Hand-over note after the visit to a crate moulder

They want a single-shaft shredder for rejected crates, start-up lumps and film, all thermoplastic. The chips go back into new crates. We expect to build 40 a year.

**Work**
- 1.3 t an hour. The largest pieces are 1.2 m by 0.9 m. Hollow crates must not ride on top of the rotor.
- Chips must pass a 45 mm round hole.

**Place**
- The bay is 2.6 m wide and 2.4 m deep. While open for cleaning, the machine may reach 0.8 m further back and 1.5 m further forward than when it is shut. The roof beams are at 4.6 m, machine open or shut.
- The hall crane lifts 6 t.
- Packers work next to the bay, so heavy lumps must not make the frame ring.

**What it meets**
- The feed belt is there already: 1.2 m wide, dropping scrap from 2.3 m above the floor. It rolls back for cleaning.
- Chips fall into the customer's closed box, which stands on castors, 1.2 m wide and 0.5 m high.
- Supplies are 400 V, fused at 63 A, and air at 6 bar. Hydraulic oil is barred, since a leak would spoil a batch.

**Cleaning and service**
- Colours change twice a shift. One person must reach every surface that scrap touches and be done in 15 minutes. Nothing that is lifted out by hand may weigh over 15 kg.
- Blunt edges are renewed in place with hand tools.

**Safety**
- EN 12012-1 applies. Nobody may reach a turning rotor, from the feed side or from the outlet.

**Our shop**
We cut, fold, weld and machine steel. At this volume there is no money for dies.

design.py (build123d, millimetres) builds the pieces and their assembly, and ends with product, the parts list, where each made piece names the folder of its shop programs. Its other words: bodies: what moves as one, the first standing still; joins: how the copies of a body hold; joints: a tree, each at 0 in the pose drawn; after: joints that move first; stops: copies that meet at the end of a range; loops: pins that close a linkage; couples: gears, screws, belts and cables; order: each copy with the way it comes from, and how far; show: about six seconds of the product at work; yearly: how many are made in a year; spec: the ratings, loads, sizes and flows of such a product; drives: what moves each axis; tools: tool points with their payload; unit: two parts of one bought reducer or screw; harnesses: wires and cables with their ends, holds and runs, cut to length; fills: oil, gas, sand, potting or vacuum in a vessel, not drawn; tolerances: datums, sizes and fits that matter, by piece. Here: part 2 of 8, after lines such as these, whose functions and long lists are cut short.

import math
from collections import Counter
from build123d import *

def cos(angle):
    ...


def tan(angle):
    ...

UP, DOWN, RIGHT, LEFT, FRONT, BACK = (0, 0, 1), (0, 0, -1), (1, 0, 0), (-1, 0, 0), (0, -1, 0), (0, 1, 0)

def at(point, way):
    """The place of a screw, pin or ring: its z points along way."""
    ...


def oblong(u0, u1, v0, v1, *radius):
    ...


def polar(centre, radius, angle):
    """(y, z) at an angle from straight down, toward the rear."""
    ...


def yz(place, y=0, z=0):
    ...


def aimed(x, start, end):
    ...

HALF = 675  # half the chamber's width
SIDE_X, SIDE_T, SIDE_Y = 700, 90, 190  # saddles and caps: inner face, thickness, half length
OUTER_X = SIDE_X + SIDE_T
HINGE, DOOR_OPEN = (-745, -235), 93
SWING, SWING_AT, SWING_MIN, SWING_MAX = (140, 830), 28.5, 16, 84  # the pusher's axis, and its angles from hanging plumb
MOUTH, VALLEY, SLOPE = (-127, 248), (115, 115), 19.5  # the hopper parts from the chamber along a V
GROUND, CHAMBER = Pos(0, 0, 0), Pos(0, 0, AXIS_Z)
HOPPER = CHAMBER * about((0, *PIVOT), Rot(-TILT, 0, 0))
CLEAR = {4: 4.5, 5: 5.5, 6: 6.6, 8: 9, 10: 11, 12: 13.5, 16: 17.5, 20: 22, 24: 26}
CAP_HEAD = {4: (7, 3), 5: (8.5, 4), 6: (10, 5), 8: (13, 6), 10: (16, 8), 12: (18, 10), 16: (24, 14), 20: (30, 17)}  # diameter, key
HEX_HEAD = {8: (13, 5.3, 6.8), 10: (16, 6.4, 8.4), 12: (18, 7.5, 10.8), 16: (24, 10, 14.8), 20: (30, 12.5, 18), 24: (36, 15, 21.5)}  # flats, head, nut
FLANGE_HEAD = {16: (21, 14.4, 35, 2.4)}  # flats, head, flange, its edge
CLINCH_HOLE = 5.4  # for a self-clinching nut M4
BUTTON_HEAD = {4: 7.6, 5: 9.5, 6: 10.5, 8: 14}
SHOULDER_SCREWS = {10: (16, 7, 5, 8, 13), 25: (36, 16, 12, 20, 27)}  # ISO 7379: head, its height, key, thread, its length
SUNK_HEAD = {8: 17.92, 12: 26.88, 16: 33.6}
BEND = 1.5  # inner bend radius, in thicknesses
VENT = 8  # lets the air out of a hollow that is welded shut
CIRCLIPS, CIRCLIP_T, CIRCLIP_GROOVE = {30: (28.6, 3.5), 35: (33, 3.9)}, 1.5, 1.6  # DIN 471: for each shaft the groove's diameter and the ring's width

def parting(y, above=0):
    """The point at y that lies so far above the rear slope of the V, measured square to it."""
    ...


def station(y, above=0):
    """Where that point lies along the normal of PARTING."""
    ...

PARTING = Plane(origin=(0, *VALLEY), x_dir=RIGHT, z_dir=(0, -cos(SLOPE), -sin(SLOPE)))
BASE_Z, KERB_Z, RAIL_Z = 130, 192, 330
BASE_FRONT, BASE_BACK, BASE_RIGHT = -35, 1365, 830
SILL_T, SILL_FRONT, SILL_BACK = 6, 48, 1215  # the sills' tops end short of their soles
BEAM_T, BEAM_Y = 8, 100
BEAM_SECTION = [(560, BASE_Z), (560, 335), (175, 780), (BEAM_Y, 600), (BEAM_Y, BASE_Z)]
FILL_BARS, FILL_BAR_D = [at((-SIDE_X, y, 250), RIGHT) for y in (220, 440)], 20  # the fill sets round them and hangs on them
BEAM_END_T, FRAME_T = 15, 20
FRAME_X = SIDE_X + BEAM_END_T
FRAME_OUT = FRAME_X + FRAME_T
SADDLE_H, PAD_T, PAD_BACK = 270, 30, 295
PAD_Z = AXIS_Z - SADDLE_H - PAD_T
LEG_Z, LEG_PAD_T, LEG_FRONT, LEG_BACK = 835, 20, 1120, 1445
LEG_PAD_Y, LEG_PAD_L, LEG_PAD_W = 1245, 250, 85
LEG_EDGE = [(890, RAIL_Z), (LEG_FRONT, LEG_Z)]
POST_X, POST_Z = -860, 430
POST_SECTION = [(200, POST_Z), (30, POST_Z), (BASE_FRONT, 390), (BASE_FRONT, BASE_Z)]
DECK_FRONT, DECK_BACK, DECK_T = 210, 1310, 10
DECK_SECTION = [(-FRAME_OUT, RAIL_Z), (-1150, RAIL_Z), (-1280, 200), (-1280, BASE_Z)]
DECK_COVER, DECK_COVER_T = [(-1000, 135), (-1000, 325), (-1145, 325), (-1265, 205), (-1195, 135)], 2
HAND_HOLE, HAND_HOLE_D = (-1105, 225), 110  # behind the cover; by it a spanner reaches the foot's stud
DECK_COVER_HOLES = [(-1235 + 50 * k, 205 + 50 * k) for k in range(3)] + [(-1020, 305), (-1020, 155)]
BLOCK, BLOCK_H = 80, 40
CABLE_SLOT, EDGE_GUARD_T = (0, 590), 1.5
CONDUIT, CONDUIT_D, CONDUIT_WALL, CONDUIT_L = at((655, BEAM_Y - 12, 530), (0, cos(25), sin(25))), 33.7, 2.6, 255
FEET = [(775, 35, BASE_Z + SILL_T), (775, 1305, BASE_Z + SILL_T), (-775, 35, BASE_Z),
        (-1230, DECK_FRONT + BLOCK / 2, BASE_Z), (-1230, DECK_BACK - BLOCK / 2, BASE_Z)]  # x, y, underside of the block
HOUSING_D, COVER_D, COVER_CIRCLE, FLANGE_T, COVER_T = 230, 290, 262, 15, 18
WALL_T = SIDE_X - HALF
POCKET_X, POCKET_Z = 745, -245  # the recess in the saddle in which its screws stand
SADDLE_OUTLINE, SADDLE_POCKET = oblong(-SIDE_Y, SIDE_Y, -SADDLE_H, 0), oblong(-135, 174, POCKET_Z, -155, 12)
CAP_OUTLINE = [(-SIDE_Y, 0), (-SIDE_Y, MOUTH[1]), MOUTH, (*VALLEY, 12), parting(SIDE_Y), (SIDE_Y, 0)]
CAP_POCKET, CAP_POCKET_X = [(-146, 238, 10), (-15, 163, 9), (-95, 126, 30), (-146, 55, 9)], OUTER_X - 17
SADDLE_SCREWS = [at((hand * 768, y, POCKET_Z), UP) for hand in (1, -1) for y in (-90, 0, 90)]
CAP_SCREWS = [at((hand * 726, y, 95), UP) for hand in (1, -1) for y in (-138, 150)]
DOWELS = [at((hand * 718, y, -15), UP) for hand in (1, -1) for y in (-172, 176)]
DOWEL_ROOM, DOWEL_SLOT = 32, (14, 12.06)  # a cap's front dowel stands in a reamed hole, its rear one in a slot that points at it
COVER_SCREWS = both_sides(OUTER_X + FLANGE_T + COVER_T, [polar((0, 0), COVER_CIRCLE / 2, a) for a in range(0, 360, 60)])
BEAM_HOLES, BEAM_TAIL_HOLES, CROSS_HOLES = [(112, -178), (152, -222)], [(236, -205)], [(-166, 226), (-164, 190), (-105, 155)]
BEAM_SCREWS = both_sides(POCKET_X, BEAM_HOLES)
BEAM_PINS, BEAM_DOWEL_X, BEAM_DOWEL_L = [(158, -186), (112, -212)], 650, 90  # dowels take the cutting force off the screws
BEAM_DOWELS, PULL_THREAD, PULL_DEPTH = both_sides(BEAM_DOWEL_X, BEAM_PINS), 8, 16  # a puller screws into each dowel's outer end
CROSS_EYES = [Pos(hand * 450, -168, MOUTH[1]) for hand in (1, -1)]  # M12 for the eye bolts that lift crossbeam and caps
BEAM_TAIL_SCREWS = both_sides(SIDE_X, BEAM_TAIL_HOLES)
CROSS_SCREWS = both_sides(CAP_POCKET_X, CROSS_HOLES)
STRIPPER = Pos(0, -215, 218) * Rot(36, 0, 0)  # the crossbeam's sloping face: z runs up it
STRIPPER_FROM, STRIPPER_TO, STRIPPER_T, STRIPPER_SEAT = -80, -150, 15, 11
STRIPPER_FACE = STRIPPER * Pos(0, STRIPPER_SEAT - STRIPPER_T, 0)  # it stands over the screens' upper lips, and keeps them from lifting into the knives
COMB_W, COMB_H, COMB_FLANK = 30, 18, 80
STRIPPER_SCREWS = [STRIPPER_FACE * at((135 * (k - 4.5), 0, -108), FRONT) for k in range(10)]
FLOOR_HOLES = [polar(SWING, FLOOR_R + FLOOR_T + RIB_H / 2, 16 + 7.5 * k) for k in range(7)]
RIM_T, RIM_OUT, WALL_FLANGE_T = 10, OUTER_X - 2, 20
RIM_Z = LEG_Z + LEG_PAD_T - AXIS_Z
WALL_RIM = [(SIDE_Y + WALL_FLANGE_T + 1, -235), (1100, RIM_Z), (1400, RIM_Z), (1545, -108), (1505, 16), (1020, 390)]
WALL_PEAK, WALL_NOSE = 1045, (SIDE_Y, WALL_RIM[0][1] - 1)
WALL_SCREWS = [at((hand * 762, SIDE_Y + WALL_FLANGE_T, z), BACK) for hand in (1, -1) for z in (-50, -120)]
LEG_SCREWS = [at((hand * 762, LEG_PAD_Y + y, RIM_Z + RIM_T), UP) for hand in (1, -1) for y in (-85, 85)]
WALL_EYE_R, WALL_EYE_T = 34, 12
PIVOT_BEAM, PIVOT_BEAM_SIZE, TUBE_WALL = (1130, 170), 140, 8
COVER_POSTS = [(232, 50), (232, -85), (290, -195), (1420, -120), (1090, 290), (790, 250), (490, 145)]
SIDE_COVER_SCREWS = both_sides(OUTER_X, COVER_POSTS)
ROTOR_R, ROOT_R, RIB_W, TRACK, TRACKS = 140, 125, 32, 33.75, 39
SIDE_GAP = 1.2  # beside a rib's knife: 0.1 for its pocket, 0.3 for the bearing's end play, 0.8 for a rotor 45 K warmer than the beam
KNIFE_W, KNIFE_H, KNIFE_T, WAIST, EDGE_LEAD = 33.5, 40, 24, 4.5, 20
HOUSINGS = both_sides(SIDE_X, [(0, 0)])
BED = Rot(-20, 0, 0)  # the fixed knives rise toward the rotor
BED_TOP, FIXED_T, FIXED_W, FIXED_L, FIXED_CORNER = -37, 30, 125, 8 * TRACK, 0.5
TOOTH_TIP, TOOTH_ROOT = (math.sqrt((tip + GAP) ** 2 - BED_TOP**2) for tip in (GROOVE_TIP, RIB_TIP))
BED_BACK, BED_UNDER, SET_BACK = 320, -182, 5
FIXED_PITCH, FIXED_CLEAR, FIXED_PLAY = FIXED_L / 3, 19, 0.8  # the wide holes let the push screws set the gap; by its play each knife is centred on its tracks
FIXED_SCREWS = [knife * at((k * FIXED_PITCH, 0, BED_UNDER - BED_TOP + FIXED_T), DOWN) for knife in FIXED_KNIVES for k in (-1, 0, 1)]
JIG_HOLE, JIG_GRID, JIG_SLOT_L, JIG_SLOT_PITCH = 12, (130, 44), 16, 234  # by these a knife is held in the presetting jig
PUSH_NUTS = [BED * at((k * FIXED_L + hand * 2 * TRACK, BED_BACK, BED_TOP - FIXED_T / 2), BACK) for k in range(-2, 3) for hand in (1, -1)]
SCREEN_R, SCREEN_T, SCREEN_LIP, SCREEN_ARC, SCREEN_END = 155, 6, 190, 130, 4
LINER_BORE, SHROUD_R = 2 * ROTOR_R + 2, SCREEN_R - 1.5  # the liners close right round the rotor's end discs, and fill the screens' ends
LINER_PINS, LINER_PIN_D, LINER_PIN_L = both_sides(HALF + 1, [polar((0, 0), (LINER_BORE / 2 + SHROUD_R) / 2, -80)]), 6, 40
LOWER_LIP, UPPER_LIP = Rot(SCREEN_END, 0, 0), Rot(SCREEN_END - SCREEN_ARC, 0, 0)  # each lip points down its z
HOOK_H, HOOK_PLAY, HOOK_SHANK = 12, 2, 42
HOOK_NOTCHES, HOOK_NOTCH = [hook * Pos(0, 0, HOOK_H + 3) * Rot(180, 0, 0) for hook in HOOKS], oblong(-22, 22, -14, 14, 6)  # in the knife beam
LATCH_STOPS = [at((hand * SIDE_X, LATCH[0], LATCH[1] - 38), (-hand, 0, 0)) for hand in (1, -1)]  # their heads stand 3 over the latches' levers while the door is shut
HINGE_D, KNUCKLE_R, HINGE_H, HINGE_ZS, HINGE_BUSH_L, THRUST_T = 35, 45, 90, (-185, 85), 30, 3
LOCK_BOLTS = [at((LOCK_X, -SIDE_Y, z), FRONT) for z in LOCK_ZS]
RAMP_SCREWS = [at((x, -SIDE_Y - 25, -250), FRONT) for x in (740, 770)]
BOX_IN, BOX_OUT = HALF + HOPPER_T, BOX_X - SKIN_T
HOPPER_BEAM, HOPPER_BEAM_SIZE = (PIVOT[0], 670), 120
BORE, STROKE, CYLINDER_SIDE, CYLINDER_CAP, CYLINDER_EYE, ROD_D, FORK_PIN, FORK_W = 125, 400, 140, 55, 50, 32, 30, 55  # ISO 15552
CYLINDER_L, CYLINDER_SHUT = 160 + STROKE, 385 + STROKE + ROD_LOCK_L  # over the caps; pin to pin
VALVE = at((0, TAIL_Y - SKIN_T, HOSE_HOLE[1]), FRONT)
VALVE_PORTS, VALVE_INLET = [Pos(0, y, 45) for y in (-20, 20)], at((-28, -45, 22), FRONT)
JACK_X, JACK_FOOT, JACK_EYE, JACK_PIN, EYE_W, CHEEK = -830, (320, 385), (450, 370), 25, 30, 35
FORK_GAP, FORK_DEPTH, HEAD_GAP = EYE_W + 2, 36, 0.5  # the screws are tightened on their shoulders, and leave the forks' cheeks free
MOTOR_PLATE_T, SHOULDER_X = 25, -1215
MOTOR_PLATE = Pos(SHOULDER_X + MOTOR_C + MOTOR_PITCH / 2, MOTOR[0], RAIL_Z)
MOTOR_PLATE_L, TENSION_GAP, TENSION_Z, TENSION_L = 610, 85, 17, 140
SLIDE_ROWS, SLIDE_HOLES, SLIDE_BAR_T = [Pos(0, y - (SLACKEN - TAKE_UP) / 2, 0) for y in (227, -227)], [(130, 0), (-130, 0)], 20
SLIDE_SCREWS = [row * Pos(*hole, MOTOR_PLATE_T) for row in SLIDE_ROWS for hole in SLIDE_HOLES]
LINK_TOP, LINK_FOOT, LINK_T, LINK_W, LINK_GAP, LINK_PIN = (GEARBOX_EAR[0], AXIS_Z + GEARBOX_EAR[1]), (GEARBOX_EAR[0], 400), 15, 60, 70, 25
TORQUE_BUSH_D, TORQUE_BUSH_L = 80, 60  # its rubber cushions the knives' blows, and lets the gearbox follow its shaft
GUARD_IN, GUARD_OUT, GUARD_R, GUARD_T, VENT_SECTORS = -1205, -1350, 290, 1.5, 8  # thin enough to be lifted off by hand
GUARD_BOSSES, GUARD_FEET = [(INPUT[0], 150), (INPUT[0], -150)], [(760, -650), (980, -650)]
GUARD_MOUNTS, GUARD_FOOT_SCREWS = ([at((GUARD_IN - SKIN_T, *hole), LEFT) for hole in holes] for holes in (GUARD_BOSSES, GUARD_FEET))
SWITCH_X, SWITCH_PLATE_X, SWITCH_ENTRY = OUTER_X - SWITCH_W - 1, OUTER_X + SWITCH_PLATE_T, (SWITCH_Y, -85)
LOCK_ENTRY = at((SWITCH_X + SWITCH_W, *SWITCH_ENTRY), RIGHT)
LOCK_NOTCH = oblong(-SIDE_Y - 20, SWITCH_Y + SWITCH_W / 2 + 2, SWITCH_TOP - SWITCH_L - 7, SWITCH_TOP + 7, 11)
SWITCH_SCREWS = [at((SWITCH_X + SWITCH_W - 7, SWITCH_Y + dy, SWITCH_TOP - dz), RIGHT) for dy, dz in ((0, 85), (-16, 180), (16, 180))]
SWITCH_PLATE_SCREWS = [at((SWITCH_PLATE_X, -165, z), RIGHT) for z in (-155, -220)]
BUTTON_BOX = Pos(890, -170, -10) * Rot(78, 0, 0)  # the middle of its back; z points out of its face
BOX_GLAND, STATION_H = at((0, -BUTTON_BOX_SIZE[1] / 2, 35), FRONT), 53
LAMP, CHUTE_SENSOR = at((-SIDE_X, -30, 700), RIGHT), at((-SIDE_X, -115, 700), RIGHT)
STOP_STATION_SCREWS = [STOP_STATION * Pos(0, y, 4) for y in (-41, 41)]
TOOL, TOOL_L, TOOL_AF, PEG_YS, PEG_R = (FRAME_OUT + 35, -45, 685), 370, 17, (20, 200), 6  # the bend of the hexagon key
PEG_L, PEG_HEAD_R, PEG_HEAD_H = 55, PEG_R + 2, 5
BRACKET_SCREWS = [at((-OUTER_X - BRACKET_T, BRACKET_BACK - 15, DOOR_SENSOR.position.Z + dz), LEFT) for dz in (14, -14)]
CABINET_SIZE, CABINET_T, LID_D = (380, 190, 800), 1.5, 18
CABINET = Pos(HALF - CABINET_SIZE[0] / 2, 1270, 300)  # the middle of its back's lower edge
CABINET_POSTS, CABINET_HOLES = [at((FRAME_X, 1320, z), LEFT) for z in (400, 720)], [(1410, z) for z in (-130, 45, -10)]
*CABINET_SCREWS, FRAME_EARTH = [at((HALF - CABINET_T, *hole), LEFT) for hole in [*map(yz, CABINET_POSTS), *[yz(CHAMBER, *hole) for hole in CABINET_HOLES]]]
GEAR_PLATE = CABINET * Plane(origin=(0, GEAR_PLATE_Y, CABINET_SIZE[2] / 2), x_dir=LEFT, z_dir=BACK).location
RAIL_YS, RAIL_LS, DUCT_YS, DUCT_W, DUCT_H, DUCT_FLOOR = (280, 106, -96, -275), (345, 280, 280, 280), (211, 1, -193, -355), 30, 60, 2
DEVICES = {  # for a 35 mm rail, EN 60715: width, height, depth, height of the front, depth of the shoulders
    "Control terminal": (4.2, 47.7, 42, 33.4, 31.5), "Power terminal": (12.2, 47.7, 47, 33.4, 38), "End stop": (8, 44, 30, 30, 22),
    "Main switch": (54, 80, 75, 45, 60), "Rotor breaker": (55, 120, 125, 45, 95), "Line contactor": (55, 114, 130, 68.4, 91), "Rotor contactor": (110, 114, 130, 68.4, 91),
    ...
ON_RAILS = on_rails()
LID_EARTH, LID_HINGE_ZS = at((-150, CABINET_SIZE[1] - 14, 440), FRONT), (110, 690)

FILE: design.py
# ---- Cables and air
CABLES = {  # in the order of their terminals: kind, diameter, amps, nets
    "Buttons": ("12x0.75 grey screened cable", 12, 0.06, "UNLOCK RESET HOPPER_UP HOPPER_DOWN START STOP +24V ES1A ES1B ES2A ES2B"),
    "Guard lock": ("7x0.75 cable", 8, 0.35, "GUARD1A GUARD1B GUARD2A GUARD2B LOCK_COIL 0V"),
    "Stop station": ("4x1.5 cable", 8, 0.05, "ES1B ES1C ES2B ES2C"),
    "Hopper": ("7x0.75 robot cable", 8, 0.15, "+24V 0V PUSH RETURN PUSHER_OUT PUSHER_HOME VENTED"),
    "Chute sensor": ("4x0.34 cable", 5.2, 0.05, "GUARD1B GUARD1C GUARD2B GUARD2C"),
    "Hopper sensor": ("4x0.34 cable", 5.2, 0.05, "GUARD1C GUARD1D GUARD2C GUARD2D"),
    "Door sensor": ("3x0.5 cable", 5.2, 0.02, "+24V 0V DOOR_OPEN"),
    "Lamp": ("2x0.5 cable", 5, 0.2, "LAMP 0V"),
    "End switches": ("3x0.5 cable", 5.2, 0.02, "+24V JACK_OUT JACK_IN"),
    "Air service unit": ("2x0.5 cable", 5, 0.15, "AIR_ON 0V"),
    "Jack": ("4x1.5 cable", 8, 2, "JACK_U JACK_V JACK_W PE"),
    "Motor": ("4x10 cable", 16.6, 41, "MOTOR_U MOTOR_V MOTOR_W PE"),
    "Supply": ("4x16 cable", 19.8, 44, "L1 L2 L3 PE"),
}
MAINS = {  # a device's nets on its upper and lower terminals, and its amps; a cable's nets come from under its terminals
    "Main switch-1": ("L1 L2 L3", "1L1 1L2 1L3", 44),
    "Rotor breaker-1": ("2L1 2L2 2L3", "1L1 1L2 1L3", 44),
    "Line contactor-1": ("3L1 3L2 3L3", "2L1 2L2 2L3", 41),
    "Current relay-1": ("MOTOR_U MOTOR_V MOTOR_W", "1U 1V 1W", 41),
    "Rotor contactor-1": ("3L1 3L2 3L3", "1U 1V 1W", 41),
    "Monitor fuses-1": ("2U 2V 2W", "1U 1V 1W", 0.01),
    "Standstill monitor-1": ("2U 2V 2W", "", 0.01),
    "Jack starter-1": ("4L1 4L2 4L3", "JACK_U JACK_V JACK_W", 2),
    "Branch breaker-1": ("4L1 4L2 4L3", "1L1 1L2 1L3", 2.5),
    "Power supply-1": ("", "4L1 4L2 PE", 0.5),
    "Earth block-1": ("PE " * 3, "PE " * 3, 44),
    **{name: ("", nets, amps) for name, (*_, amps, nets) in CABLES.items() if nets.endswith("PE")},
}
FUSED_DOWN = "4L1 4L2 4L3 JACK_U JACK_V JACK_W 2U 2V 2W".split()  # behind the 10 A breaker or the 2 A fuses
CONTROL = {  # the first safety relay watches the stop buttons and feeds RUN; the second watches the guards and feeds SAFE and LINE
    **{name: ("", nets, amps) for name, (*_, amps, nets) in CABLES.items() if name not in MAINS},
    "Power supply-1": ("+24V 0V", "", 3),
    "Distribution block-1": ("+24V " * 7, "+24V " * 6, 3),
    "Distribution block-2": ("0V " * 7, "0V " * 7, 3),
    "Safety relay-1": ("+24V ES1A ES1C CHECKED +24V", "0V ES2A ES2C RUN", 1),
    "Safety relay-2": ("+24V GUARD1A GUARD1D CHECKED RUN", "0V GUARD2A GUARD2D SAFE LINE", 1),
    "Controller-1": ("+24V 0V UNLOCK RESET HOPPER_UP HOPPER_DOWN START STOP PUSHER_OUT PUSHER_HOME JACK_OUT JACK_IN OVERLOAD STILL DOOR_OPEN VENTED",
                     "SAFE FORWARD REVERSE PUSH RETURN AIR_ON RUN RAISE LOWER +24V RELEASE LAMP", 0.6),
    "Line contactor-1": ("", "LINE 0V RESET MIRROR", 0.3),
    "Rotor contactor-1": ("", "FORWARD REVERSE 0V MIRROR CHECKED", 0.3),
    "Current relay-1": ("", "+24V 0V OVERLOAD", 0.1),
    "Jack starter-1": ("RUN 0V RAISE LOWER", "", 0.1),
    "Standstill monitor-1": ("+24V 0V +24V", "STILL RELEASE LOCK_COIL", 0.35),
}
MAINS_DEPTH, CONTROL_DEPTH = 34, 15  # of the wires over the gear plate
LEFT_CABLES = {"Chute sensor": "1234", "Hopper sensor": "1234", "Door sensor": "134", "Lamp": "13", "End switches": "142", "Air service unit": "43"}  # their cores' pins in an M8 plug, IEC 61076-2-104
TERMINALS = dict(zip(list(ON_RAILS)[1:], [name for name, (*_, nets) in CABLES.items() for _ in nets.split()]))


def terminals(*cables, hand=1):
    """The middle one of their terminals, the place where wires leave these upward (hand -1: downward), and their pitch."""
    row = [copy for copy, cable in TERMINALS.items() if cable in cables]
    pitch, height, *_ = DEVICES[ON_RAILS[row[0]][0]]
    x = ON_RAILS[row[0]][1].position.X + pitch * (len(row) - 1) / 2
    return row[len(row) // 2], at((x, RAIL_YS[0] + hand * height / 2, MAINS_DEPTH), (0, hand, 0)), pitch


def branches(circuit):
    """For each row of wires that leaves a device: its copy, the place on the gear plate, the duct before it, pitch, nets and amps."""
    found, (depth, widest) = {}, (MAINS_DEPTH, 15) if circuit is MAINS else (CONTROL_DEPTH, 5)
    for name, (upper, lower, amps) in circuit.items():
        if name in CABLES:
            copy, place, pitch = terminals(name, hand=-1)
            found[name] = copy, place, 0, pitch, lower.split(), amps
            continue
        (width, height, *_), (x, y, _) = DEVICES[ON_RAILS[name][0]], ON_RAILS[name][1].position
        for hand, face, nets in ((1, "top", upper.split()), (-1, "foot", lower.split())):
            if nets:
                found[f"{name} {face}"] = name, at((x, y + hand * height / 2, depth), (0, hand, 0)), RAIL_YS.index(y) - (hand > 0), min(width / len(nets), widest), nets, amps
    return found


def entry(*cables, forward=0):
    return GEAR_PLATE * at((round(terminals(*cables)[1].position.X), CABINET_SIZE[2] / 2, MAINS_DEPTH + forward), BACK)


GLANDS = {  # thread, bore, places: those on the cabinet last
    "Gland": (20, 12, [CHAMBER * BUTTON_BOX * BOX_GLAND, entry("Buttons")]),
    "Small gland": (20, 8, [CHAMBER * LOCK_ENTRY, entry("Guard lock"), entry("Stop station", forward=28), entry("Hopper"), entry("Jack", forward=28)]),
    "Multiple gland": (25, 15.2, [entry(*LEFT_CABLES)]), "Motor gland": (25, 16.6, [entry("Motor")]), "Supply gland": (32, 19.8, [entry("Supply")]),
}
ENTRIES = {d: [place for size, _, places in GLANDS.values() for place in places if size == d and place.position.Y > CABINET.position.Y] for d in (20, 25, 32)}
BRIDGE_L, BRIDGE_H, BRIDGE_BAR, BRIDGE_T = 50, 18, 7, 5
BEAM_BACK, HOPPER_BEAM_BACK = PIVOT_BEAM[0] + PIVOT_BEAM_SIZE / 2, HOPPER_BEAM[0] + HOPPER_BEAM_SIZE / 2
WALL_BRIDGES, BOX_BRIDGES = [(500, 845), (800, 865), (1080, 882)], [(1150, 830), (1100, 890)]
BRIDGES = {  # by what they are welded to; a cable or hose runs along its bridge's x
    "Left frame-1": [at((-FRAME_OUT, y, 690), LEFT) for y in (80, 250)],
    "Rear wall-1": [at((HALF, *point), LEFT) for point in WALL_BRIDGES],
    "Rear wall-2": [*[at((-HALF, *point), RIGHT) for point in WALL_BRIDGES], CHAMBER * aimed(WALL_T / 2 - SIDE_X, WALL_NOSE, WALL_RIM[1]) * at((0, 0, 590), BACK) * Rot(0, 0, -90)],
    "Pivot beam-1": [*[at((x, BEAM_BACK, z), BACK) for z, xs in ((1240, (-400, -50, 300)), (1160, (-200, 80))) for x in xs],
                     *[at((x, BEAM_BACK, z), BACK) * Rot(0, 0, -90) for x, z in ((-530, 1220), (480, 1175))], CHAMBER * at((-480, PIVOT_BEAM[0], PIVOT_BEAM[1] - PIVOT_BEAM_SIZE / 2), DOWN) * Rot(0, 0, -45)],
    "Hopper beam-1": [HOPPER * at((x, HOPPER_BEAM_BACK, HOPPER_BEAM[1]), BACK) for x in (-330, 380)],
    **{f"Hopper wall-{k}": [HOPPER * at((hand * BOX_IN, *point), (hand, 0, 0)) * Rot(0, 0, 180) for point in BOX_BRIDGES] for k, hand in ((1, 1), (2, -1))},
}
ALL_BRIDGES = [(host, place) for host, places in BRIDGES.items() for place in places]
BEAM_EARTH, HOPPER_EARTH, LUG_SEAT = Pos(-150, 20, PIVOT_BEAM_SIZE / 2), at((-150, 0, -HOPPER_BEAM_SIZE / 2), DOWN), 1.2
EARTHS = [FRAME_EARTH, CABINET * LID_EARTH, CHAMBER * Pos(0, *PIVOT_BEAM) * BEAM_EARTH, HOPPER * Pos(0, *HOPPER_BEAM) * HOPPER_EARTH]
SENSOR_BOX, SENSOR_BOX_SIZE = at((175, HOPPER_BEAM_BACK, HOPPER_BEAM[1]), BACK), (190, 50, 22)
SENSOR_BOX_PORTS, SENSOR_BOX_HOLES = [Pos(26 * (k - 2.5), 0, SENSOR_BOX_SIZE[2]) for k in range(6)], [Pos(x, y, SENSOR_BOX_SIZE[2]) for x, y in ((-85, 16), (85, -16))]
SENSOR_BOX_OUTLET = at((SENSOR_BOX_SIZE[0] / 2 + 12, 0, 13), RIGHT)
COIL_OUTLETS = [at((x, -30, 23), FRONT) for x in (-100, 100)]
REED_SIZE, REED_X, REED_NECK, REED_LIP, REED_LIFT = (6, 6, 30), -40, 4.8, 1.5, 0.4  # its screw lifts it against the lips of the T-slot
REED_SCREW = at((0, REED_SIZE[1] / 2 - REED_LIFT, 8), BACK)
HOME_STROKE = 60  # at work the pusher turns back so far short of the cylinders' end, 260 under the ledge
REEDS = [Pos(REED_X, CYLINDER_SIDE / 2 - 2 - REED_SIZE[1] / 2, CYLINDER_EYE + (CYLINDER_L - STROKE) / 2 + out) for out in (STROKE - 5, HOME_STROKE)]
AIR_UNIT, AIR_UNIT_L, AIR_UNIT_AXIS = at((-FRAME_OUT, 1290, 600), LEFT) * Rot(0, 0, 180), 186, 50  # the air runs along its x; its y points up
AIR_INLET, AIR_OUTLET = (at((hand * AIR_UNIT_L / 2, 0, AIR_UNIT_AXIS), (hand, 0, 0)) for hand in (-1, 1))
AIR_UNIT_HOLES, AIR_UNIT_COIL = [Pos(x, 45, 4) for x in (-31, 31)], at((62, 95, AIR_UNIT_AXIS), BACK)
FEED_ELBOWS = [AIR_UNIT * AIR_OUTLET * Rot(0, 0, -90), HOPPER * VALVE * VALVE_INLET * Rot(0, 0, 90)]
MOTOR_OUTLET, JACK_OUTLET, END_SWITCH_OUTLET = at((0, 240, -265), DOWN), at((-170, -115, 165), BACK), at((-85, 125, 165), BACK)


# ---- Sketches and features that many pieces use
LOW, HIGH = (Align.CENTER, Align.CENTER, Align.MIN), (Align.CENTER, Align.CENTER, Align.MAX)
CUT = Mode.SUBTRACT


def outline(points, holes=()):
    """A sketch through corners (u, v) or (u, v, radius), less holes (diameter, centres)."""
    corners = [p[:2] for p in points]
    area = sum(a[0] * b[1] - a[1] * b[0] for a, b in zip(corners, corners[1:] + corners[:1]))
    with BuildSketch() as sketch:
        Polygon(*(corners if area > 0 else corners[::-1]), align=None)
        for u, v, radius in (p for p in points if len(p) == 3):
            fillet(sketch.vertices().sort_by_distance((u, v, 0))[0], radius)
        for d, centres in holes:
            with Locations(*centres):
                Circle(d / 2, mode=CUT)
    return sketch.sketch


def side(points, holes=(), x=0):
    """An outline in (y, z), on the plane at x."""
    return Plane.YZ.offset(x) * outline(points, holes)


def plan(points, holes=(), z=0):
    return Plane.XY.offset(z) * outline(points, holes)


def rounded(points, radius):
    return [(*point, radius) for point in points]


def tangent(point, centre, radius, hand):
    """Where a line from the point touches the circle."""
    angle = math.atan2(point[1] - centre[1], point[0] - centre[0]) + hand * math.acos(radius / math.dist(point, centre))
    return centre[0] + radius * math.cos(angle), centre[1] + radius * math.sin(angle)


def lobe(points, centre, radius, holes=(), x=0):
    """A side outline that runs anticlockwise through the points and closes round a circle."""
    start, end = tangent(points[-1], centre, radius, 1), tangent(points[0], centre, radius, -1)
    with BuildSketch(Plane.YZ.offset(x)) as sketch:
        with BuildLine():
            Polyline(end, *points, start)
            TangentArc(start, end, tangent=Vector(start) - Vector(points[-1]))
        make_face()
        for d, centres in holes:
            with Locations(*centres):
                Circle(d / 2, mode=CUT)
    return sketch.sketch


def sector(radius, thickness, start, end, x=0, centre=SWING):
    """A side outline between two arcs, about the pusher's axis unless another is given."""
    inner, outer = ([polar(centre, r, a) for a in (start, (start + end) / 2, end)] for r in (radius, radius + thickness))
    with BuildSketch(Plane.YZ.offset(x)) as sketch:
        with BuildLine():
            ThreePointArc(*inner)
            ThreePointArc(*outer)
            Line(inner[0], outer[0])
            Line(inner[2], outer[2])
        make_face()
    return sketch.sketch


def fold(plane, points, t, ends):
    """Folded sheet. Its face follows the points on the plane, with the metal to the left.
    A third number in a point is the face's radius there. ends: (from, to) along the plane's normal, or such a pair for each point where the ends are mitred."""
    ends = ends if isinstance(ends, list) else [ends] * len(points)
    corners, normal = [plane.from_local_coords(point[:2]) for point in points], plane.z_dir
    ways = [(b - a).normalized() for a, b in zip(corners, corners[1:])]
    turns = [0, *(math.degrees(math.atan2(a.cross(b).dot(normal), a.dot(b))) for a, b in zip(ways, ways[1:])), 0]
    radii = [math.copysign(point[2] if point[2:] else (BEND + (turn > 0)) * t, turn) for point, turn in zip(points, turns)]
    setbacks = [radius * tan(turn / 2) for radius, turn in zip(radii, turns)]
    flats = []
    for k, way in enumerate(ways):
        length = (corners[k + 1] - corners[k]).length
        flats.append([(corners[k] + way * s, *(a + (b - a) * s / length for a, b in zip(ends[k], ends[k + 1]))) for s in (setbacks[k], length - setbacks[k + 1])])
    for k, ((a, a0, a1), (b, b0, b1)) in enumerate(flats):
        left = normal.cross(ways[k])
        extrude(Face(Wire.make_polygon([a + normal * a0, b + normal * b0, b + normal * b1, a + normal * a1])), t, dir=left)
        if turn := turns[k + 1]:
            low, high = b + normal * max(b0, flats[k + 1][0][1]), b + normal * min(b1, flats[k + 1][0][2])
            revolve(Face(Wire.make_polygon([low, high, high + left * t, low + left * t])), Axis(b + left * radii[k + 1], normal * turn), abs(turn))


def drill(places, d, depth, start=0):
    """Holes down the z of each place, from start to depth under it."""
    with Locations(*[place * Pos(0, 0, -start) for place in places]):
        Cylinder(d / 2, depth - start, align=HIGH, mode=CUT)


def countersink(places, d, depth):
    """Clearance holes for ISO 10642 screws."""
    drill(places, CLEAR[d], depth)
    with Locations(*places):
        Cone(d / 2, SUNK_HEAD[d] / 2, (SUNK_HEAD[d] - d) / 2, align=HIGH, mode=CUT)


def turned(points, mode=Mode.ADD):
    """Revolves an outline of (radius, z) about z."""
    revolve(Plane.XZ * outline(points), Axis.Z, mode=mode)


def hexagon(flats, z, height, mode=Mode.ADD):
    extrude(plan([polar((0, 0), flats / 2 / cos(30), a) for a in range(30, 390, 60)], z=z), height, mode=mode)


def left_hand(part):
    return mirror(part, Plane.YZ)


def ring(bore, outside, height):
    with BuildPart() as part:
        turned(oblong(bore / 2, outside / 2, 0, height))
    return part.part


def square_tube(size, half_length):
    with BuildPart() as part:
        with BuildSketch(Plane.YZ):
            RectangleRounded(size, size, 2 * TUBE_WALL)
            RectangleRounded(size - 2 * TUBE_WALL, size - 2 * TUBE_WALL, TUBE_WALL, mode=CUT)
        extrude(amount=half_length, both=True)
    return part.part


# ---- Standard fasteners
def make_cap_screw(d, length):  # ISO 4762
    head, key = CAP_HEAD[d]
    with BuildPart() as part:
        Cylinder(head / 2, d, align=LOW)
        Cylinder(d / 2, length, align=HIGH)
        hexagon(key, d / 2, d, CUT)
    return part.part


def make_hex_screw(d, length):  # ISO 4017
    with BuildPart() as part:
        hexagon(HEX_HEAD[d][0], 0, HEX_HEAD[d][1])
        Cylinder(d / 2, length, align=HIGH)
    return part.part


def make_flange_screw(d, length):  # DIN 6921
    flats, head, flange, edge = FLANGE_HEAD[d]
    with BuildPart() as part:
        turned([(0, -length), (d / 2, -length), (d / 2, 0), (flange / 2, 0), (flange / 2, edge), (d / 2, 2.5 * edge), (0, 2.5 * edge)])
        hexagon(flats, 0, head)
    return part.part


def make_button_screw(d, length):  # ISO 7380
    with BuildPart() as part:
        Cylinder(BUTTON_HEAD[d] / 2, 0.55 * d, align=LOW)
        fillet(part.edges().sort_by(Axis.Z)[-1], 0.48 * d)
        Cylinder(d / 2, length, align=HIGH)
        hexagon(0.6 * d, 0.2 * d, d, CUT)
    return part.part


def make_sunk_screw(d, length):  # ISO 10642
    with BuildPart() as part:
        Cone(d / 2, SUNK_HEAD[d] / 2, (SUNK_HEAD[d] - d) / 2, align=HIGH)
        Cylinder(d / 2, length, align=HIGH)
        hexagon(0.65 * d, -0.4 * d, d, CUT)
    return part.part


def make_set_screw(d, length):  # ISO 4026
    with BuildPart() as part:
        Cylinder(d / 2, length, align=HIGH)
        hexagon(d / 2, -0.4 * d, d, CUT)
    return part.part


def make_shoulder_screw(d, length):  # ISO 7379
    (head, height, key, stud, stud_length), r = SHOULDER_SCREWS[d], d / 2 - 0.02
    with BuildPart() as part:
        turned([(0, height), (head / 2, height), (head / 2, 0), (r, 0), (r, 0.8 - length), (r - d / 50, -length), (stud / 2, -length), (stud / 2, -length - stud_length), (0, -length - stud_length)])
        hexagon(key, height / 2, height, CUT)
    return part.part


def make_dowel(d, length):  # ISO 2338
    with BuildPart() as part:
        Cylinder(d / 2, length, align=LOW)
        chamfer(part.edges().filter_by(GeomType.CIRCLE), d / 10)
    return part.part


def make_pull_dowel(d, length):  # ISO 8735; its flat lets the air out of a blind hole
    with BuildPart() as part:
        add(make_dowel(d, length))
        drill([Pos(0, 0, length)], PULL_THREAD, PULL_DEPTH)
        extrude(plan(oblong(d / 2 - 0.1, d, -d, d)), length, mode=CUT)
    return part.part


def make_circlip(d):  # DIN 471
    groove, width = CIRCLIPS[d]
    with BuildPart() as part:
        turned(oblong(groove / 2, groove / 2 + width, 0, CIRCLIP_T))
        with Locations((0, -d / 2, 0)):
            Box(d / 7, 3 * width, 3 * CIRCLIP_T, mode=CUT)
    return part.part


def make_nut(d):  # ISO 4032
    with BuildPart() as part:
        hexagon(HEX_HEAD[d][0], 0, HEX_HEAD[d][2])
        Hole(d / 2)
    return part.part


def make_thin_nut(d):  # ISO 4035
    with BuildPart() as part:
        hexagon(HEX_HEAD[d][0], 0, d / 2)
        Hole(d / 2)
    return part.part


def make_insert_nut(d):  # ISO 7040
    flats, _, height = HEX_HEAD[d]
    with BuildPart() as part:
        hexagon(flats, 0, height)
        Cylinder(0.47 * flats, 1.2 * d, align=LOW)
        Hole(d / 2)
    return part.part


def make_clinch_nut():  # M4
    with BuildPart() as part:
        Cylinder(3.95, 2, align=LOW)
        Cylinder(CLINCH_HOLE / 2, 0.9, align=HIGH)
        Hole(2)
    return part.part


# ---- Base
def beam_walls():
    with BuildPart() as part:
        fold(Plane.YZ, BEAM_SECTION, BEAM_T, (-SIDE_X, SIDE_X))
    return part.part


def make_beam_shell():  # slots take the slanting conduit
    tube = Axis(CONDUIT)
    with BuildPart() as part:
        add(beam_walls())
        for start, end in (BEAM_SECTION[1:3], BEAM_SECTION[3:5]):
            wall = Plane(aimed(0, start, end) * Rot(90, 0, 0)).offset(BEAM_T / 2)
            slant = math.degrees(math.acos(abs(wall.z_dir.dot(tube.direction))))
            with BuildSketch(wall.shift_origin(tube)):
                SlotOverall(math.ceil(CONDUIT_D / cos(slant) + BEAM_T * tan(slant) + 0.5), CONDUIT_D, rotation=90)
            extrude(amount=BEAM_T, both=True, mode=CUT)
    return part.part


def make_beam_fill():  # concrete, poured into the upturned base to damp the blows
    with BuildPart() as part:
        extrude(side([BEAM_SECTION[0], *rounded(BEAM_SECTION[1:-1], (BEND + 1) * BEAM_T + 1), BEAM_SECTION[-1]]), SIDE_X, both=True)
        add(beam_walls(), mode=CUT)
        drill([CONDUIT], CONDUIT_D + 0.3, 0, -CONDUIT_L)
        drill(FILL_BARS, FILL_BAR_D, 0, -2 * SIDE_X)
    return part.part


def make_fill_bar():
    with BuildPart() as part:
        Cylinder(FILL_BAR_D / 2, 2 * SIDE_X, align=LOW)
    return part.part


def make_conduit():
    return ring(CONDUIT_D - 2 * CONDUIT_WALL, CONDUIT_D, CONDUIT_L)


def beam_end(holes=()):
    corners = [(BASE_FRONT, BASE_Z), (BASE_FRONT, 560, 60), (-165, 690), (-165, PAD_Z), (228, PAD_Z), (566, 338), (566, BASE_Z)]
    extrude(side(corners, holes), BEAM_END_T)


def cable_slot(shift=0, wider=0):
    y, z = CABLE_SLOT
    return side(oblong(y + shift - 30 - wider, y + shift + 30 + wider, z - 16 - wider, z + 16 + wider, 15 + wider))


def make_right_beam_end():
    with BuildPart() as part:
        beam_end()
        extrude(cable_slot(20, 18), BEAM_END_T, mode=CUT)  # clear of the cable
    return part.part


def make_left_beam_end():
    with BuildPart() as part:
        beam_end([(12, [yz(LAMP), yz(CHUTE_SENSOR)])])
    return part.part


def frame_outline(nose, leg, sole):
    return [*nose, (-150, PAD_Z), (PAD_BACK, PAD_Z), (PAD_BACK, 595, 60), (615, RAIL_Z, 30), *leg, (LEG_BACK, LEG_Z), (1325, 232), (BASE_BACK, KERB_Z), (BASE_BACK, sole)]


def make_right_frame():
    sole = BASE_Z + SILL_T
    corners = frame_outline([(SILL_FRONT, sole), (SILL_FRONT, RAIL_Z), (-85, 615)], LEG_EDGE, sole)
    with BuildPart() as part:
        extrude(side(corners), FRAME_T)
        extrude(cable_slot(), FRAME_T, mode=CUT)
        extrude(side(oblong(TOOL[1] - 11, TOOL[1] + 11, TOOL[2] - TOOL_AF / 2, TOOL[2] + 11, 2)), FRAME_T, mode=CUT)  # takes the hexagon key
    return part.part


def make_left_frame():  # its rear leg stands back for the motor
    corners = frame_outline([(BASE_FRONT, BASE_Z), (BASE_FRONT, 560, 60), (-150, 675)], [(1170, RAIL_Z, 30), (1170, LEG_Z)], BASE_Z)
    with BuildPart() as part:
        extrude(side(corners, [(60, [(1310, 760)]), (28, [yz(LAMP), yz(CHUTE_SENSOR)]), (6, [yz(AIR_UNIT * hole) for hole in AIR_UNIT_HOLES])]), FRAME_T)
    return part.part


def make_leg_flange():
    (y0, z0), (y1, z1) = LEG_EDGE
    with BuildPart() as part:
        fold(Plane.YZ, [(y0, z0), (y0 + 0.96 * (y1 - y0), z0 + 0.96 * (z1 - z0))], 10, (HALF, FRAME_OUT))
    return part.part


def make_saddle_pad():  # its threads and those of the leg pads take the eye bolts that lift the base
    with BuildPart() as part:
        extrude(plan(oblong(SIDE_X, OUTER_X, -SIDE_Y, SIDE_Y), [(20, [(s.position.X, s.position.Y) for s in SADDLE_SCREWS[:3]])]), PAD_T)
    return part.part


def make_leg_pad():
    corners = oblong(SIDE_X, SIDE_X + LEG_PAD_W, LEG_PAD_Y - LEG_PAD_L / 2, LEG_PAD_Y + LEG_PAD_L / 2)
    with BuildPart() as part:
        extrude(plan(corners, [(16, [(s.position.X, s.position.Y) for s in LEG_SCREWS[:2]])]), LEG_PAD_T)
    return part.part


def make_toe():
    with BuildPart() as part:
        fold(Plane.YZ, [(BEAM_Y - 4.2, 318), (BASE_FRONT, KERB_Z), (BASE_FRONT, BASE_Z), (BEAM_Y, BASE_Z)], SILL_T, (-SIDE_X, SIDE_X))
        drill([Pos(0, BEAM_Y / 2, BASE_Z + SILL_T)], VENT, SILL_T)
    return part.part


def make_side_sill():
    low, high = (BASE_FRONT + SILL_T, BASE_BACK - SILL_T), (SILL_FRONT + SILL_T, SILL_BACK - 10)
    with BuildPart() as part:
        fold(Plane.ZX, [(RAIL_Z, FRAME_OUT + 5), (KERB_Z, BASE_RIGHT), (BASE_Z, BASE_RIGHT), (BASE_Z, FRAME_X)], SILL_T, [high, low, low, low])
        drill([Pos(*foot) for foot in FEET[:2]], CLEAR[24], SILL_T)
        drill([Pos(FEET[0][0], BASE_BACK / 2, BASE_Z + SILL_T)], VENT, SILL_T)
    return part.part


def make_front_sill_cap():
    low = (FRAME_X, BASE_RIGHT - SILL_T - 1)
    with BuildPart() as part:
        fold(Plane.YZ, [(SILL_FRONT - 5.3, RAIL_Z - 6), (BASE_FRONT, KERB_Z), (BASE_FRONT, BASE_Z)], SILL_T, [(FRAME_X, FRAME_OUT), low, low])
    return part.part


def make_rear_sill_cap():
    low = (FRAME_OUT, BASE_RIGHT - SILL_T - 1)
    with BuildPart() as part:
        fold(Plane.YZ, [(BASE_BACK, BASE_Z), (BASE_BACK, KERB_Z), (SILL_BACK + 15, RAIL_Z - 14)], SILL_T, [low, low, (FRAME_OUT, FRAME_OUT + 6)])
    return part.part


def make_rear_sill():
    with BuildPart() as part:
        fold(Plane.YZ, [(BASE_BACK, BASE_Z), (BASE_BACK, KERB_Z), (SILL_BACK, RAIL_Z), (1140, RAIL_Z), (1140, BASE_Z)], SILL_T, (-FRAME_X, FRAME_X))
    return part.part


def make_post():
    with BuildPart() as part:
        fold(Plane.YZ, POST_SECTION, SILL_T, (POST_X, -FRAME_OUT))
    return part.part


def make_post_side():
    with BuildPart() as part:
        extrude(side([POST_SECTION[0], *rounded(POST_SECTION[1:3], (BEND + 1) * SILL_T), POST_SECTION[3], (POST_SECTION[0][0], BASE_Z)]), DECK_T)
    return part.part


def make_deck():
    with BuildPart() as part:
        fold(Plane.XZ, DECK_SECTION, DECK_T, (-DECK_BACK, -DECK_FRONT))
        drill([MOTOR_PLATE * screw for screw in SLIDE_SCREWS], CLEAR[16], MOTOR_PLATE_T + DECK_T)
    return part.part


def make_slide_bar():  # under the deck, tapped for the motor plate's screws
    with BuildPart() as part:
        Box(320, 50, SLIDE_BAR_T, align=HIGH)
        with Locations(*SLIDE_HOLES):
            Hole(8)
    return part.part


def make_deck_end():
    corners = [DECK_SECTION[0], *rounded(DECK_SECTION[1:3], (BEND + 1) * DECK_T), DECK_SECTION[3], (-FRAME_OUT, BASE_Z)]
    with BuildPart() as part:
        extrude(Plane.XZ * outline(corners, [(HAND_HOLE_D, [HAND_HOLE]), (8, DECK_COVER_HOLES)]), DECK_T)
    return part.part


def make_deck_cover():
    with BuildPart() as part:
        extrude(Plane.XZ * outline(rounded(DECK_COVER, 12), [(CLEAR[8], DECK_COVER_HOLES)]), DECK_COVER_T)
    return part.part


def make_deck_rib():
    (x0, top), (x1, _), (x2, kerb), (_, sole) = DECK_SECTION
    mitre = DECK_T * tan(22.5)
    corners = [(x0, top - DECK_T), (x1 + mitre, top - DECK_T, 2 * DECK_T), (x2 + DECK_T, kerb - mitre, 2 * DECK_T), (x2 + DECK_T, sole + 30), (x0, sole + 30)]
    with BuildPart() as part:
        extrude(Plane.XZ * outline(corners), DECK_T)
    return part.part


def make_foot_block():
    with BuildPart() as part:
        Box(BLOCK, BLOCK, BLOCK_H, align=LOW)
        Hole(12)
    return part.part


def make_foot():
    with BuildPart() as part:
        turned([(0, 12), (92, 12), (92, 38, 10), (30, 48), (12, 48), (12, 185), (0, 185)])
        hexagon(36, 48, 18)
    return part.part


def make_foot_sole():
    with BuildPart() as part:
        Cylinder(88, 12, align=LOW)
    return part.part


def make_torque_lug():  # about its bush
    drop, r = RAIL_Z - LINK_FOOT[1], TORQUE_BUSH_D / 2 + 18
    with BuildPart() as part:
        extrude(lobe([(-r - 4, drop), (r + 4, drop)], (0, 0), r, [(TORQUE_BUSH_D, [(0, 0)])]), TORQUE_BUSH_L / 2, both=True)
    return part.part


def jack_fork(length, low, high):
    """A block with a slot for one of the jack's eyes, about that eye."""
    pin = [at((-CHEEK, 0, 0), LEFT)]
    with BuildPart() as part:
        extrude(side(oblong(-40, 40, low, high), x=-CHEEK), length)
        Box(FORK_GAP, 80, 2 * FORK_DEPTH, mode=CUT)
        drill(pin, JACK_PIN, 2 * CHEEK - HEAD_GAP)
        drill(pin, 20, 2 * CHEEK + 35)
    return part.part


def make_jack_foot():
    return jack_fork(2 * CHEEK + 30, RAIL_Z - JACK_FOOT[1], 30)


def make_tension_block():  # about its screw
    with BuildPart() as part:
        extrude(plan(oblong(-25, 25, -TENSION_Z, 40 - TENSION_Z), [(16, [(0, 0)])]), -25)
    return part.part


def make_key_peg():
    with BuildPart() as part:
        turned([(0, 0), (PEG_R, 0), (PEG_R, PEG_L - PEG_HEAD_H - 2), (PEG_HEAD_R, PEG_L - PEG_HEAD_H), (PEG_HEAD_R, PEG_L), (0, PEG_L)])
    return part.part


def make_hexagon_key():  # ISO 2936, about its bend
    reach = TOOL[0] - FRAME_X - 1
    with BuildPart() as part:
        with BuildLine():
            FilletPolyline((-reach, 0), (0, 0), (0, TOOL_L), radius=TOOL_AF + 3)
        with BuildSketch(Plane.YZ.offset(-reach)):
            RegularPolygon(TOOL_AF / 2, 6, major_radius=False)
        sweep()
    return part.part


def make_guard_bracket():
    with BuildPart() as part:
        fold(Plane.XZ, [(GUARD_IN, RAIL_Z + 90), (GUARD_IN, RAIL_Z), (-1128, RAIL_Z)], SILL_T, (-GUARD_FEET[1][0] - 30, -GUARD_FEET[0][0] + 30))
        drill([CHAMBER * screw for screw in GUARD_FOOT_SCREWS], 6, 12)
    return part.part


# ---- Chamber
def side_holes():
    """What saddles and caps have in common; the bore is made with the two screwed together."""
    drill(HOUSINGS[:1], HOUSING_D, 0, -SIDE_T)
    drill(COVER_SCREWS[:6], 12, FLANGE_T + COVER_T + 28)
    drill(DOWELS[:1], 12, 0, -DOWEL_ROOM)


def lock_notch():
    extrude(side(LOCK_NOTCH, x=SWITCH_X), SIDE_T, mode=CUT)


def knuckle(low, high):
    """The half of the door's hinge that stands out of a left side piece, before it is mirrored."""
    with BuildPart() as part:
        with BuildSketch(Plane.XY.offset(low)):
            with Locations((-HINGE[0], HINGE[1])):
                Circle(KNUCKLE_R)
                Rectangle(SIDE_T, KNUCKLE_R, align=(Align.CENTER, Align.MIN))
                Circle(HINGE_D / 2, mode=CUT)
        extrude(amount=high - low)
        with Locations(*[(-HINGE[0], HINGE[1], z - THRUST_T) for z in HINGE_ZS]):
            Box(SIDE_T, 2 * KNUCKLE_R, HINGE_H + THRUST_T + 1, align=LOW, mode=CUT)
    return part.part


def saddle():
    with BuildPart() as part:
        extrude(side(SADDLE_OUTLINE, [(CLEAR[20], BEAM_HOLES), (16, BEAM_PINS)], SIDE_X), SIDE_T)
        extrude(side(SADDLE_POCKET, x=POCKET_X), SIDE_T, mode=CUT)
        side_holes()
        drill(DOWELS[1:2], 12, 0, -DOWEL_ROOM)
        drill(SADDLE_SCREWS[:3], CLEAR[20], SADDLE_H + POCKET_Z)
        drill(CAP_SCREWS[:2], 20, 140)
        drill(WALL_SCREWS[:2], 16, 52)
        drill(LINER_PINS[:1], LINER_PIN_D, 0, -LINER_PIN_L - 3)
        drill(LATCH_STOPS[:1], 8, 22)
    return part.part

def make_right_saddle():
    with BuildPart() as part:
        add(saddle())
        drill(LOCK_BOLTS[:1], 24, 34)
        drill(RAMP_SCREWS, 10, 46)
        drill(SWITCH_PLATE_SCREWS, 8, 26)
        drill(SWITCH_SCREWS, 5, 52)
        lock_notch()
    return part.part


def make_left_saddle():
    with BuildPart() as part:
        add([left_hand(saddle()), left_hand(knuckle(-SADDLE_H, 0))])
        drill(BRACKET_SCREWS, 8, 22)
    return part.part


def cap():
    with BuildPart() as part:
        extrude(side(CAP_OUTLINE, [(CLEAR[16], CROSS_HOLES)], SIDE_X), SIDE_T)
        extrude(side(CAP_POCKET, x=CAP_POCKET_X), SIDE_T, mode=CUT)
        side_holes()
        with BuildSketch(Plane(DOWELS[1])):
            SlotOverall(*DOWEL_SLOT, rotation=90)
        extrude(amount=DOWEL_ROOM, mode=CUT)
        drill(CROSS_SCREWS[:3], 26, 0, CAP_POCKET_X - OUTER_X)
        drill(CAP_SCREWS[:2], CLEAR[20], 95)
        drill(CAP_SCREWS[:2], 31, 0, -160)
    return part.part


def make_right_cap():
    with BuildPart() as part:
        add(cap())
        drill(LOCK_BOLTS[1:], 24, 34)
        lock_notch()
    return part.part


def make_left_cap():
    with BuildPart() as part:
        add([cap(), knuckle(0, MOUTH[1])])
    return left_hand(part.part)


def liner(corners, holes, shroud_from):
    """A plate whose shroud runs on round the rotor, from an angle to the joint at the front."""
    with BuildPart() as part:
        with BuildSketch(Plane.YZ) as sketch:
            add(outline([(0, 0), polar((0, 0), 2 * SHROUD_R, shroud_from), (-2 * SHROUD_R, 0)]))
            Circle(SHROUD_R, mode=Mode.INTERSECT)
            add(outline(corners, holes))
            fillet(sketch.vertices().sort_by_distance((*polar((0, 0), SHROUD_R, shroud_from), 0))[0], 6.5)
            Circle(LINER_BORE / 2, mode=CUT)
        extrude(amount=WALL_T)
    return part.part


def make_lower_liner():
    corners = [(0, 0), (SIDE_Y, 0), (SIDE_Y, -255), (110, -255), (75, -187, 12), yz(LOWER_LIP, 1, -190)]
    with BuildPart() as part:
        add(liner(corners, [(CLEAR[20], BEAM_HOLES), (16, BEAM_PINS)], SCREEN_END + 10))
        drill([Pos(-HALF, 0, 0) * LINER_PINS[0]], LINER_PIN_D, 1, -WALL_T)
    return part.part


def make_upper_liner():
    corners = [(0, 0), yz(STRIPPER, 0, STRIPPER_TO - COMB_H), yz(STRIPPER), (yz(STRIPPER)[0], MOUTH[1]), MOUTH, (*VALLEY, 12), parting(SIDE_Y), (SIDE_Y, 0)]
    return liner(corners, [(CLEAR[16], CROSS_HOLES)], SCREEN_END - SCREEN_ARC - 10)


def make_crossbeam():
    top = MOUTH[1] - 0.1
    rebate = [yz(STRIPPER, 0, STRIPPER_FROM), yz(STRIPPER, STRIPPER_SEAT, STRIPPER_FROM), yz(STRIPPER, STRIPPER_SEAT, STRIPPER_TO + 4)]
    with BuildPart() as part:
        extrude(side([(MOUTH[0] + 6, top), (yz(STRIPPER)[0], top), yz(STRIPPER), *rebate, (-97, 125), (-66, 144)]), HALF, both=True)
        drill(CROSS_SCREWS, 16, 140)
        drill(STRIPPER_SCREWS, 12, 41)
        drill(CROSS_EYES, 12, 27)
    return part.part


def make_stripper_bar():  # its teeth comb film out of the rotor's grooves
    with BuildPart() as part:
        with BuildSketch(Plane(STRIPPER_FACE * at((0, 0, 0), FRONT))):
            add(outline(oblong(0.5 - HALF, HALF - 0.5, STRIPPER_TO, STRIPPER_FROM)))
            with Locations((0, STRIPPER_TO - COMB_H / 2)):
                with GridLocations(2 * TRACK, 0, TRACKS // 2, 1):
                    Trapezoid(COMB_W, COMB_H, COMB_FLANK, rotation=180)
        extrude(amount=-STRIPPER_T)
        countersink(STRIPPER_SCREWS, 12, STRIPPER_T)
    return part.part


def make_knife_beam():
    seat, heel = BED_TOP - FIXED_T, TOOTH_TIP + FIXED_W + SET_BACK
    top = [(139, seat), (heel, seat), (heel, BED_TOP), (279, BED_TOP + 6), (279, BED_TOP + 1.5), (BED_BACK, BED_TOP + 6)]  # the floor's edge lies in the last step
    under = [(BED_BACK, -165), (300, BED_UNDER), (165, BED_UNDER), (135, -150)]
    with BuildPart() as part:
        extrude(side([*[yz(BED, *corner) for corner in top + under], yz(LOWER_LIP, 0.5, -190), yz(LOWER_LIP, 0.5, -150)], [(2 * SCREEN_R, [(0, 0)])]), HALF, both=True)
        drill(BEAM_SCREWS, 20, 110)
        drill(BEAM_TAIL_SCREWS, 20, 70)
        drill(BEAM_DOWELS, 16, 3, -BEAM_DOWEL_L)
        drill(FIXED_SCREWS, FIXED_CLEAR, seat - BED_UNDER + 1, -1)
        drill(PUSH_NUTS, 12, BED_BACK - heel, -2)
        extrude([(notch * plan(HOOK_NOTCH)).face() for notch in HOOK_NOTCHES], 2 * HOOK_H, mode=CUT)
    return part.part


def make_fixed_knife():  # toothed on both sides and tapped right through: four edges
    with BuildPart() as part:
        with BuildSketch():
            Rectangle(FIXED_L - FIXED_PLAY, FIXED_W)
            with GridLocations(2 * TRACK, FIXED_W, 4, 2):
                RectangleRounded(KNIFE_W + 2 * SIDE_GAP, 2 * (TOOTH_ROOT - TOOTH_TIP), FIXED_CORNER, mode=CUT)
            with GridLocations(JIG_SLOT_PITCH, 0, 2, 1):
                SlotOverall(JIG_SLOT_L, JIG_HOLE, mode=CUT)
        extrude(amount=FIXED_T)
        with GridLocations(FIXED_PITCH, 0, 3, 1):
            Hole(8)
        with GridLocations(*JIG_GRID, 2, 2):
            Hole(JIG_HOLE / 2)
    return part.part


def make_rear_wall():
    corners = [WALL_NOSE, *rounded(WALL_RIM[1:-1], (BEND + 1) * RIM_T), (1085, 340), parting(WALL_PEAK), parting(SIDE_Y)]
    with BuildPart() as part:
        extrude(side(corners, [(CLEAR[12], FLOOR_HOLES), (CLEAR[20], BEAM_TAIL_HOLES), (WALL_T, [PIVOT_BEAM]), (8, CABINET_HOLES)]), WALL_T)
        extrude(side([(620, -135, 20), (1350, -105, 30), (1290, 45, 30), (900, 45, 60)]), WALL_T, mode=CUT)  # hand and sling hole
    return part.part


def make_wall_flange():
    with BuildPart() as part:
        extrude(side(oblong(SIDE_Y, SIDE_Y + WALL_FLANGE_T, WALL_RIM[0][1], 85), x=SIDE_X), RIM_OUT - SIDE_X)
        drill(WALL_SCREWS[:2], CLEAR[16], WALL_FLANGE_T)
    return part.part


def wall_rim():
    with BuildPart() as part:
        fold(Plane.YZ, WALL_RIM, RIM_T, (SIDE_X, RIM_OUT))
        drill(LEG_SCREWS[:2], CLEAR[16], RIM_T)
    return part.part


def make_wall_rim():
    with BuildPart() as part:
        add(wall_rim())
        drill(STOP_STATION_SCREWS, 4, 16)
    return part.part


def make_left_wall_rim():
    return left_hand(wall_rim())


def make_wall_eye():  # for slings and lashings
    foot, centre = WALL_EYE_R + 6, (0, WALL_EYE_R)
    with BuildPart() as part:
        extrude(lobe([(-foot, 0), (foot, 0)], centre, WALL_EYE_R, [(WALL_EYE_R, [centre])]), WALL_EYE_T / 2, both=True)
    return part.part


def post(length):
    with BuildPart() as part:
        Cylinder(10, length, align=LOW)
        drill([Pos(0, 0, length)], 8, 20)
    return part.part


def make_cover_post():
    return post(RIM_OUT - SIDE_X)


def make_side_cover():
    t, nose, heights = OUTER_X - RIM_OUT, SIDE_Y + WALL_FLANGE_T, (-700, -40, -4, -4)
    with BuildPart() as part:
        ends = [(station(1600, -700), station(nose, -700))] + [(station(1000, h), station(nose, h)) for h in heights[1:]]
        fold(PARTING, list(zip((OUTER_X, OUTER_X, 750, SIDE_X + 1), heights)), t, ends)
        extrude(side([(nose, -300), (1600, -300), parting(1600, -44), parting(nose, -44)], x=RIM_OUT), t)
        extrude(side([(nose - 5, WALL_RIM[0][1]), (1315, RIM_Z + 2), *WALL_RIM[3:5], (1003, 403), (1003, 500), (nose - 5, 500)], x=SIDE_X), SIDE_T, mode=Mode.INTERSECT)
        drill(SIDE_COVER_SCREWS[:len(COVER_POSTS)], CLEAR[8], t)
    return part.part
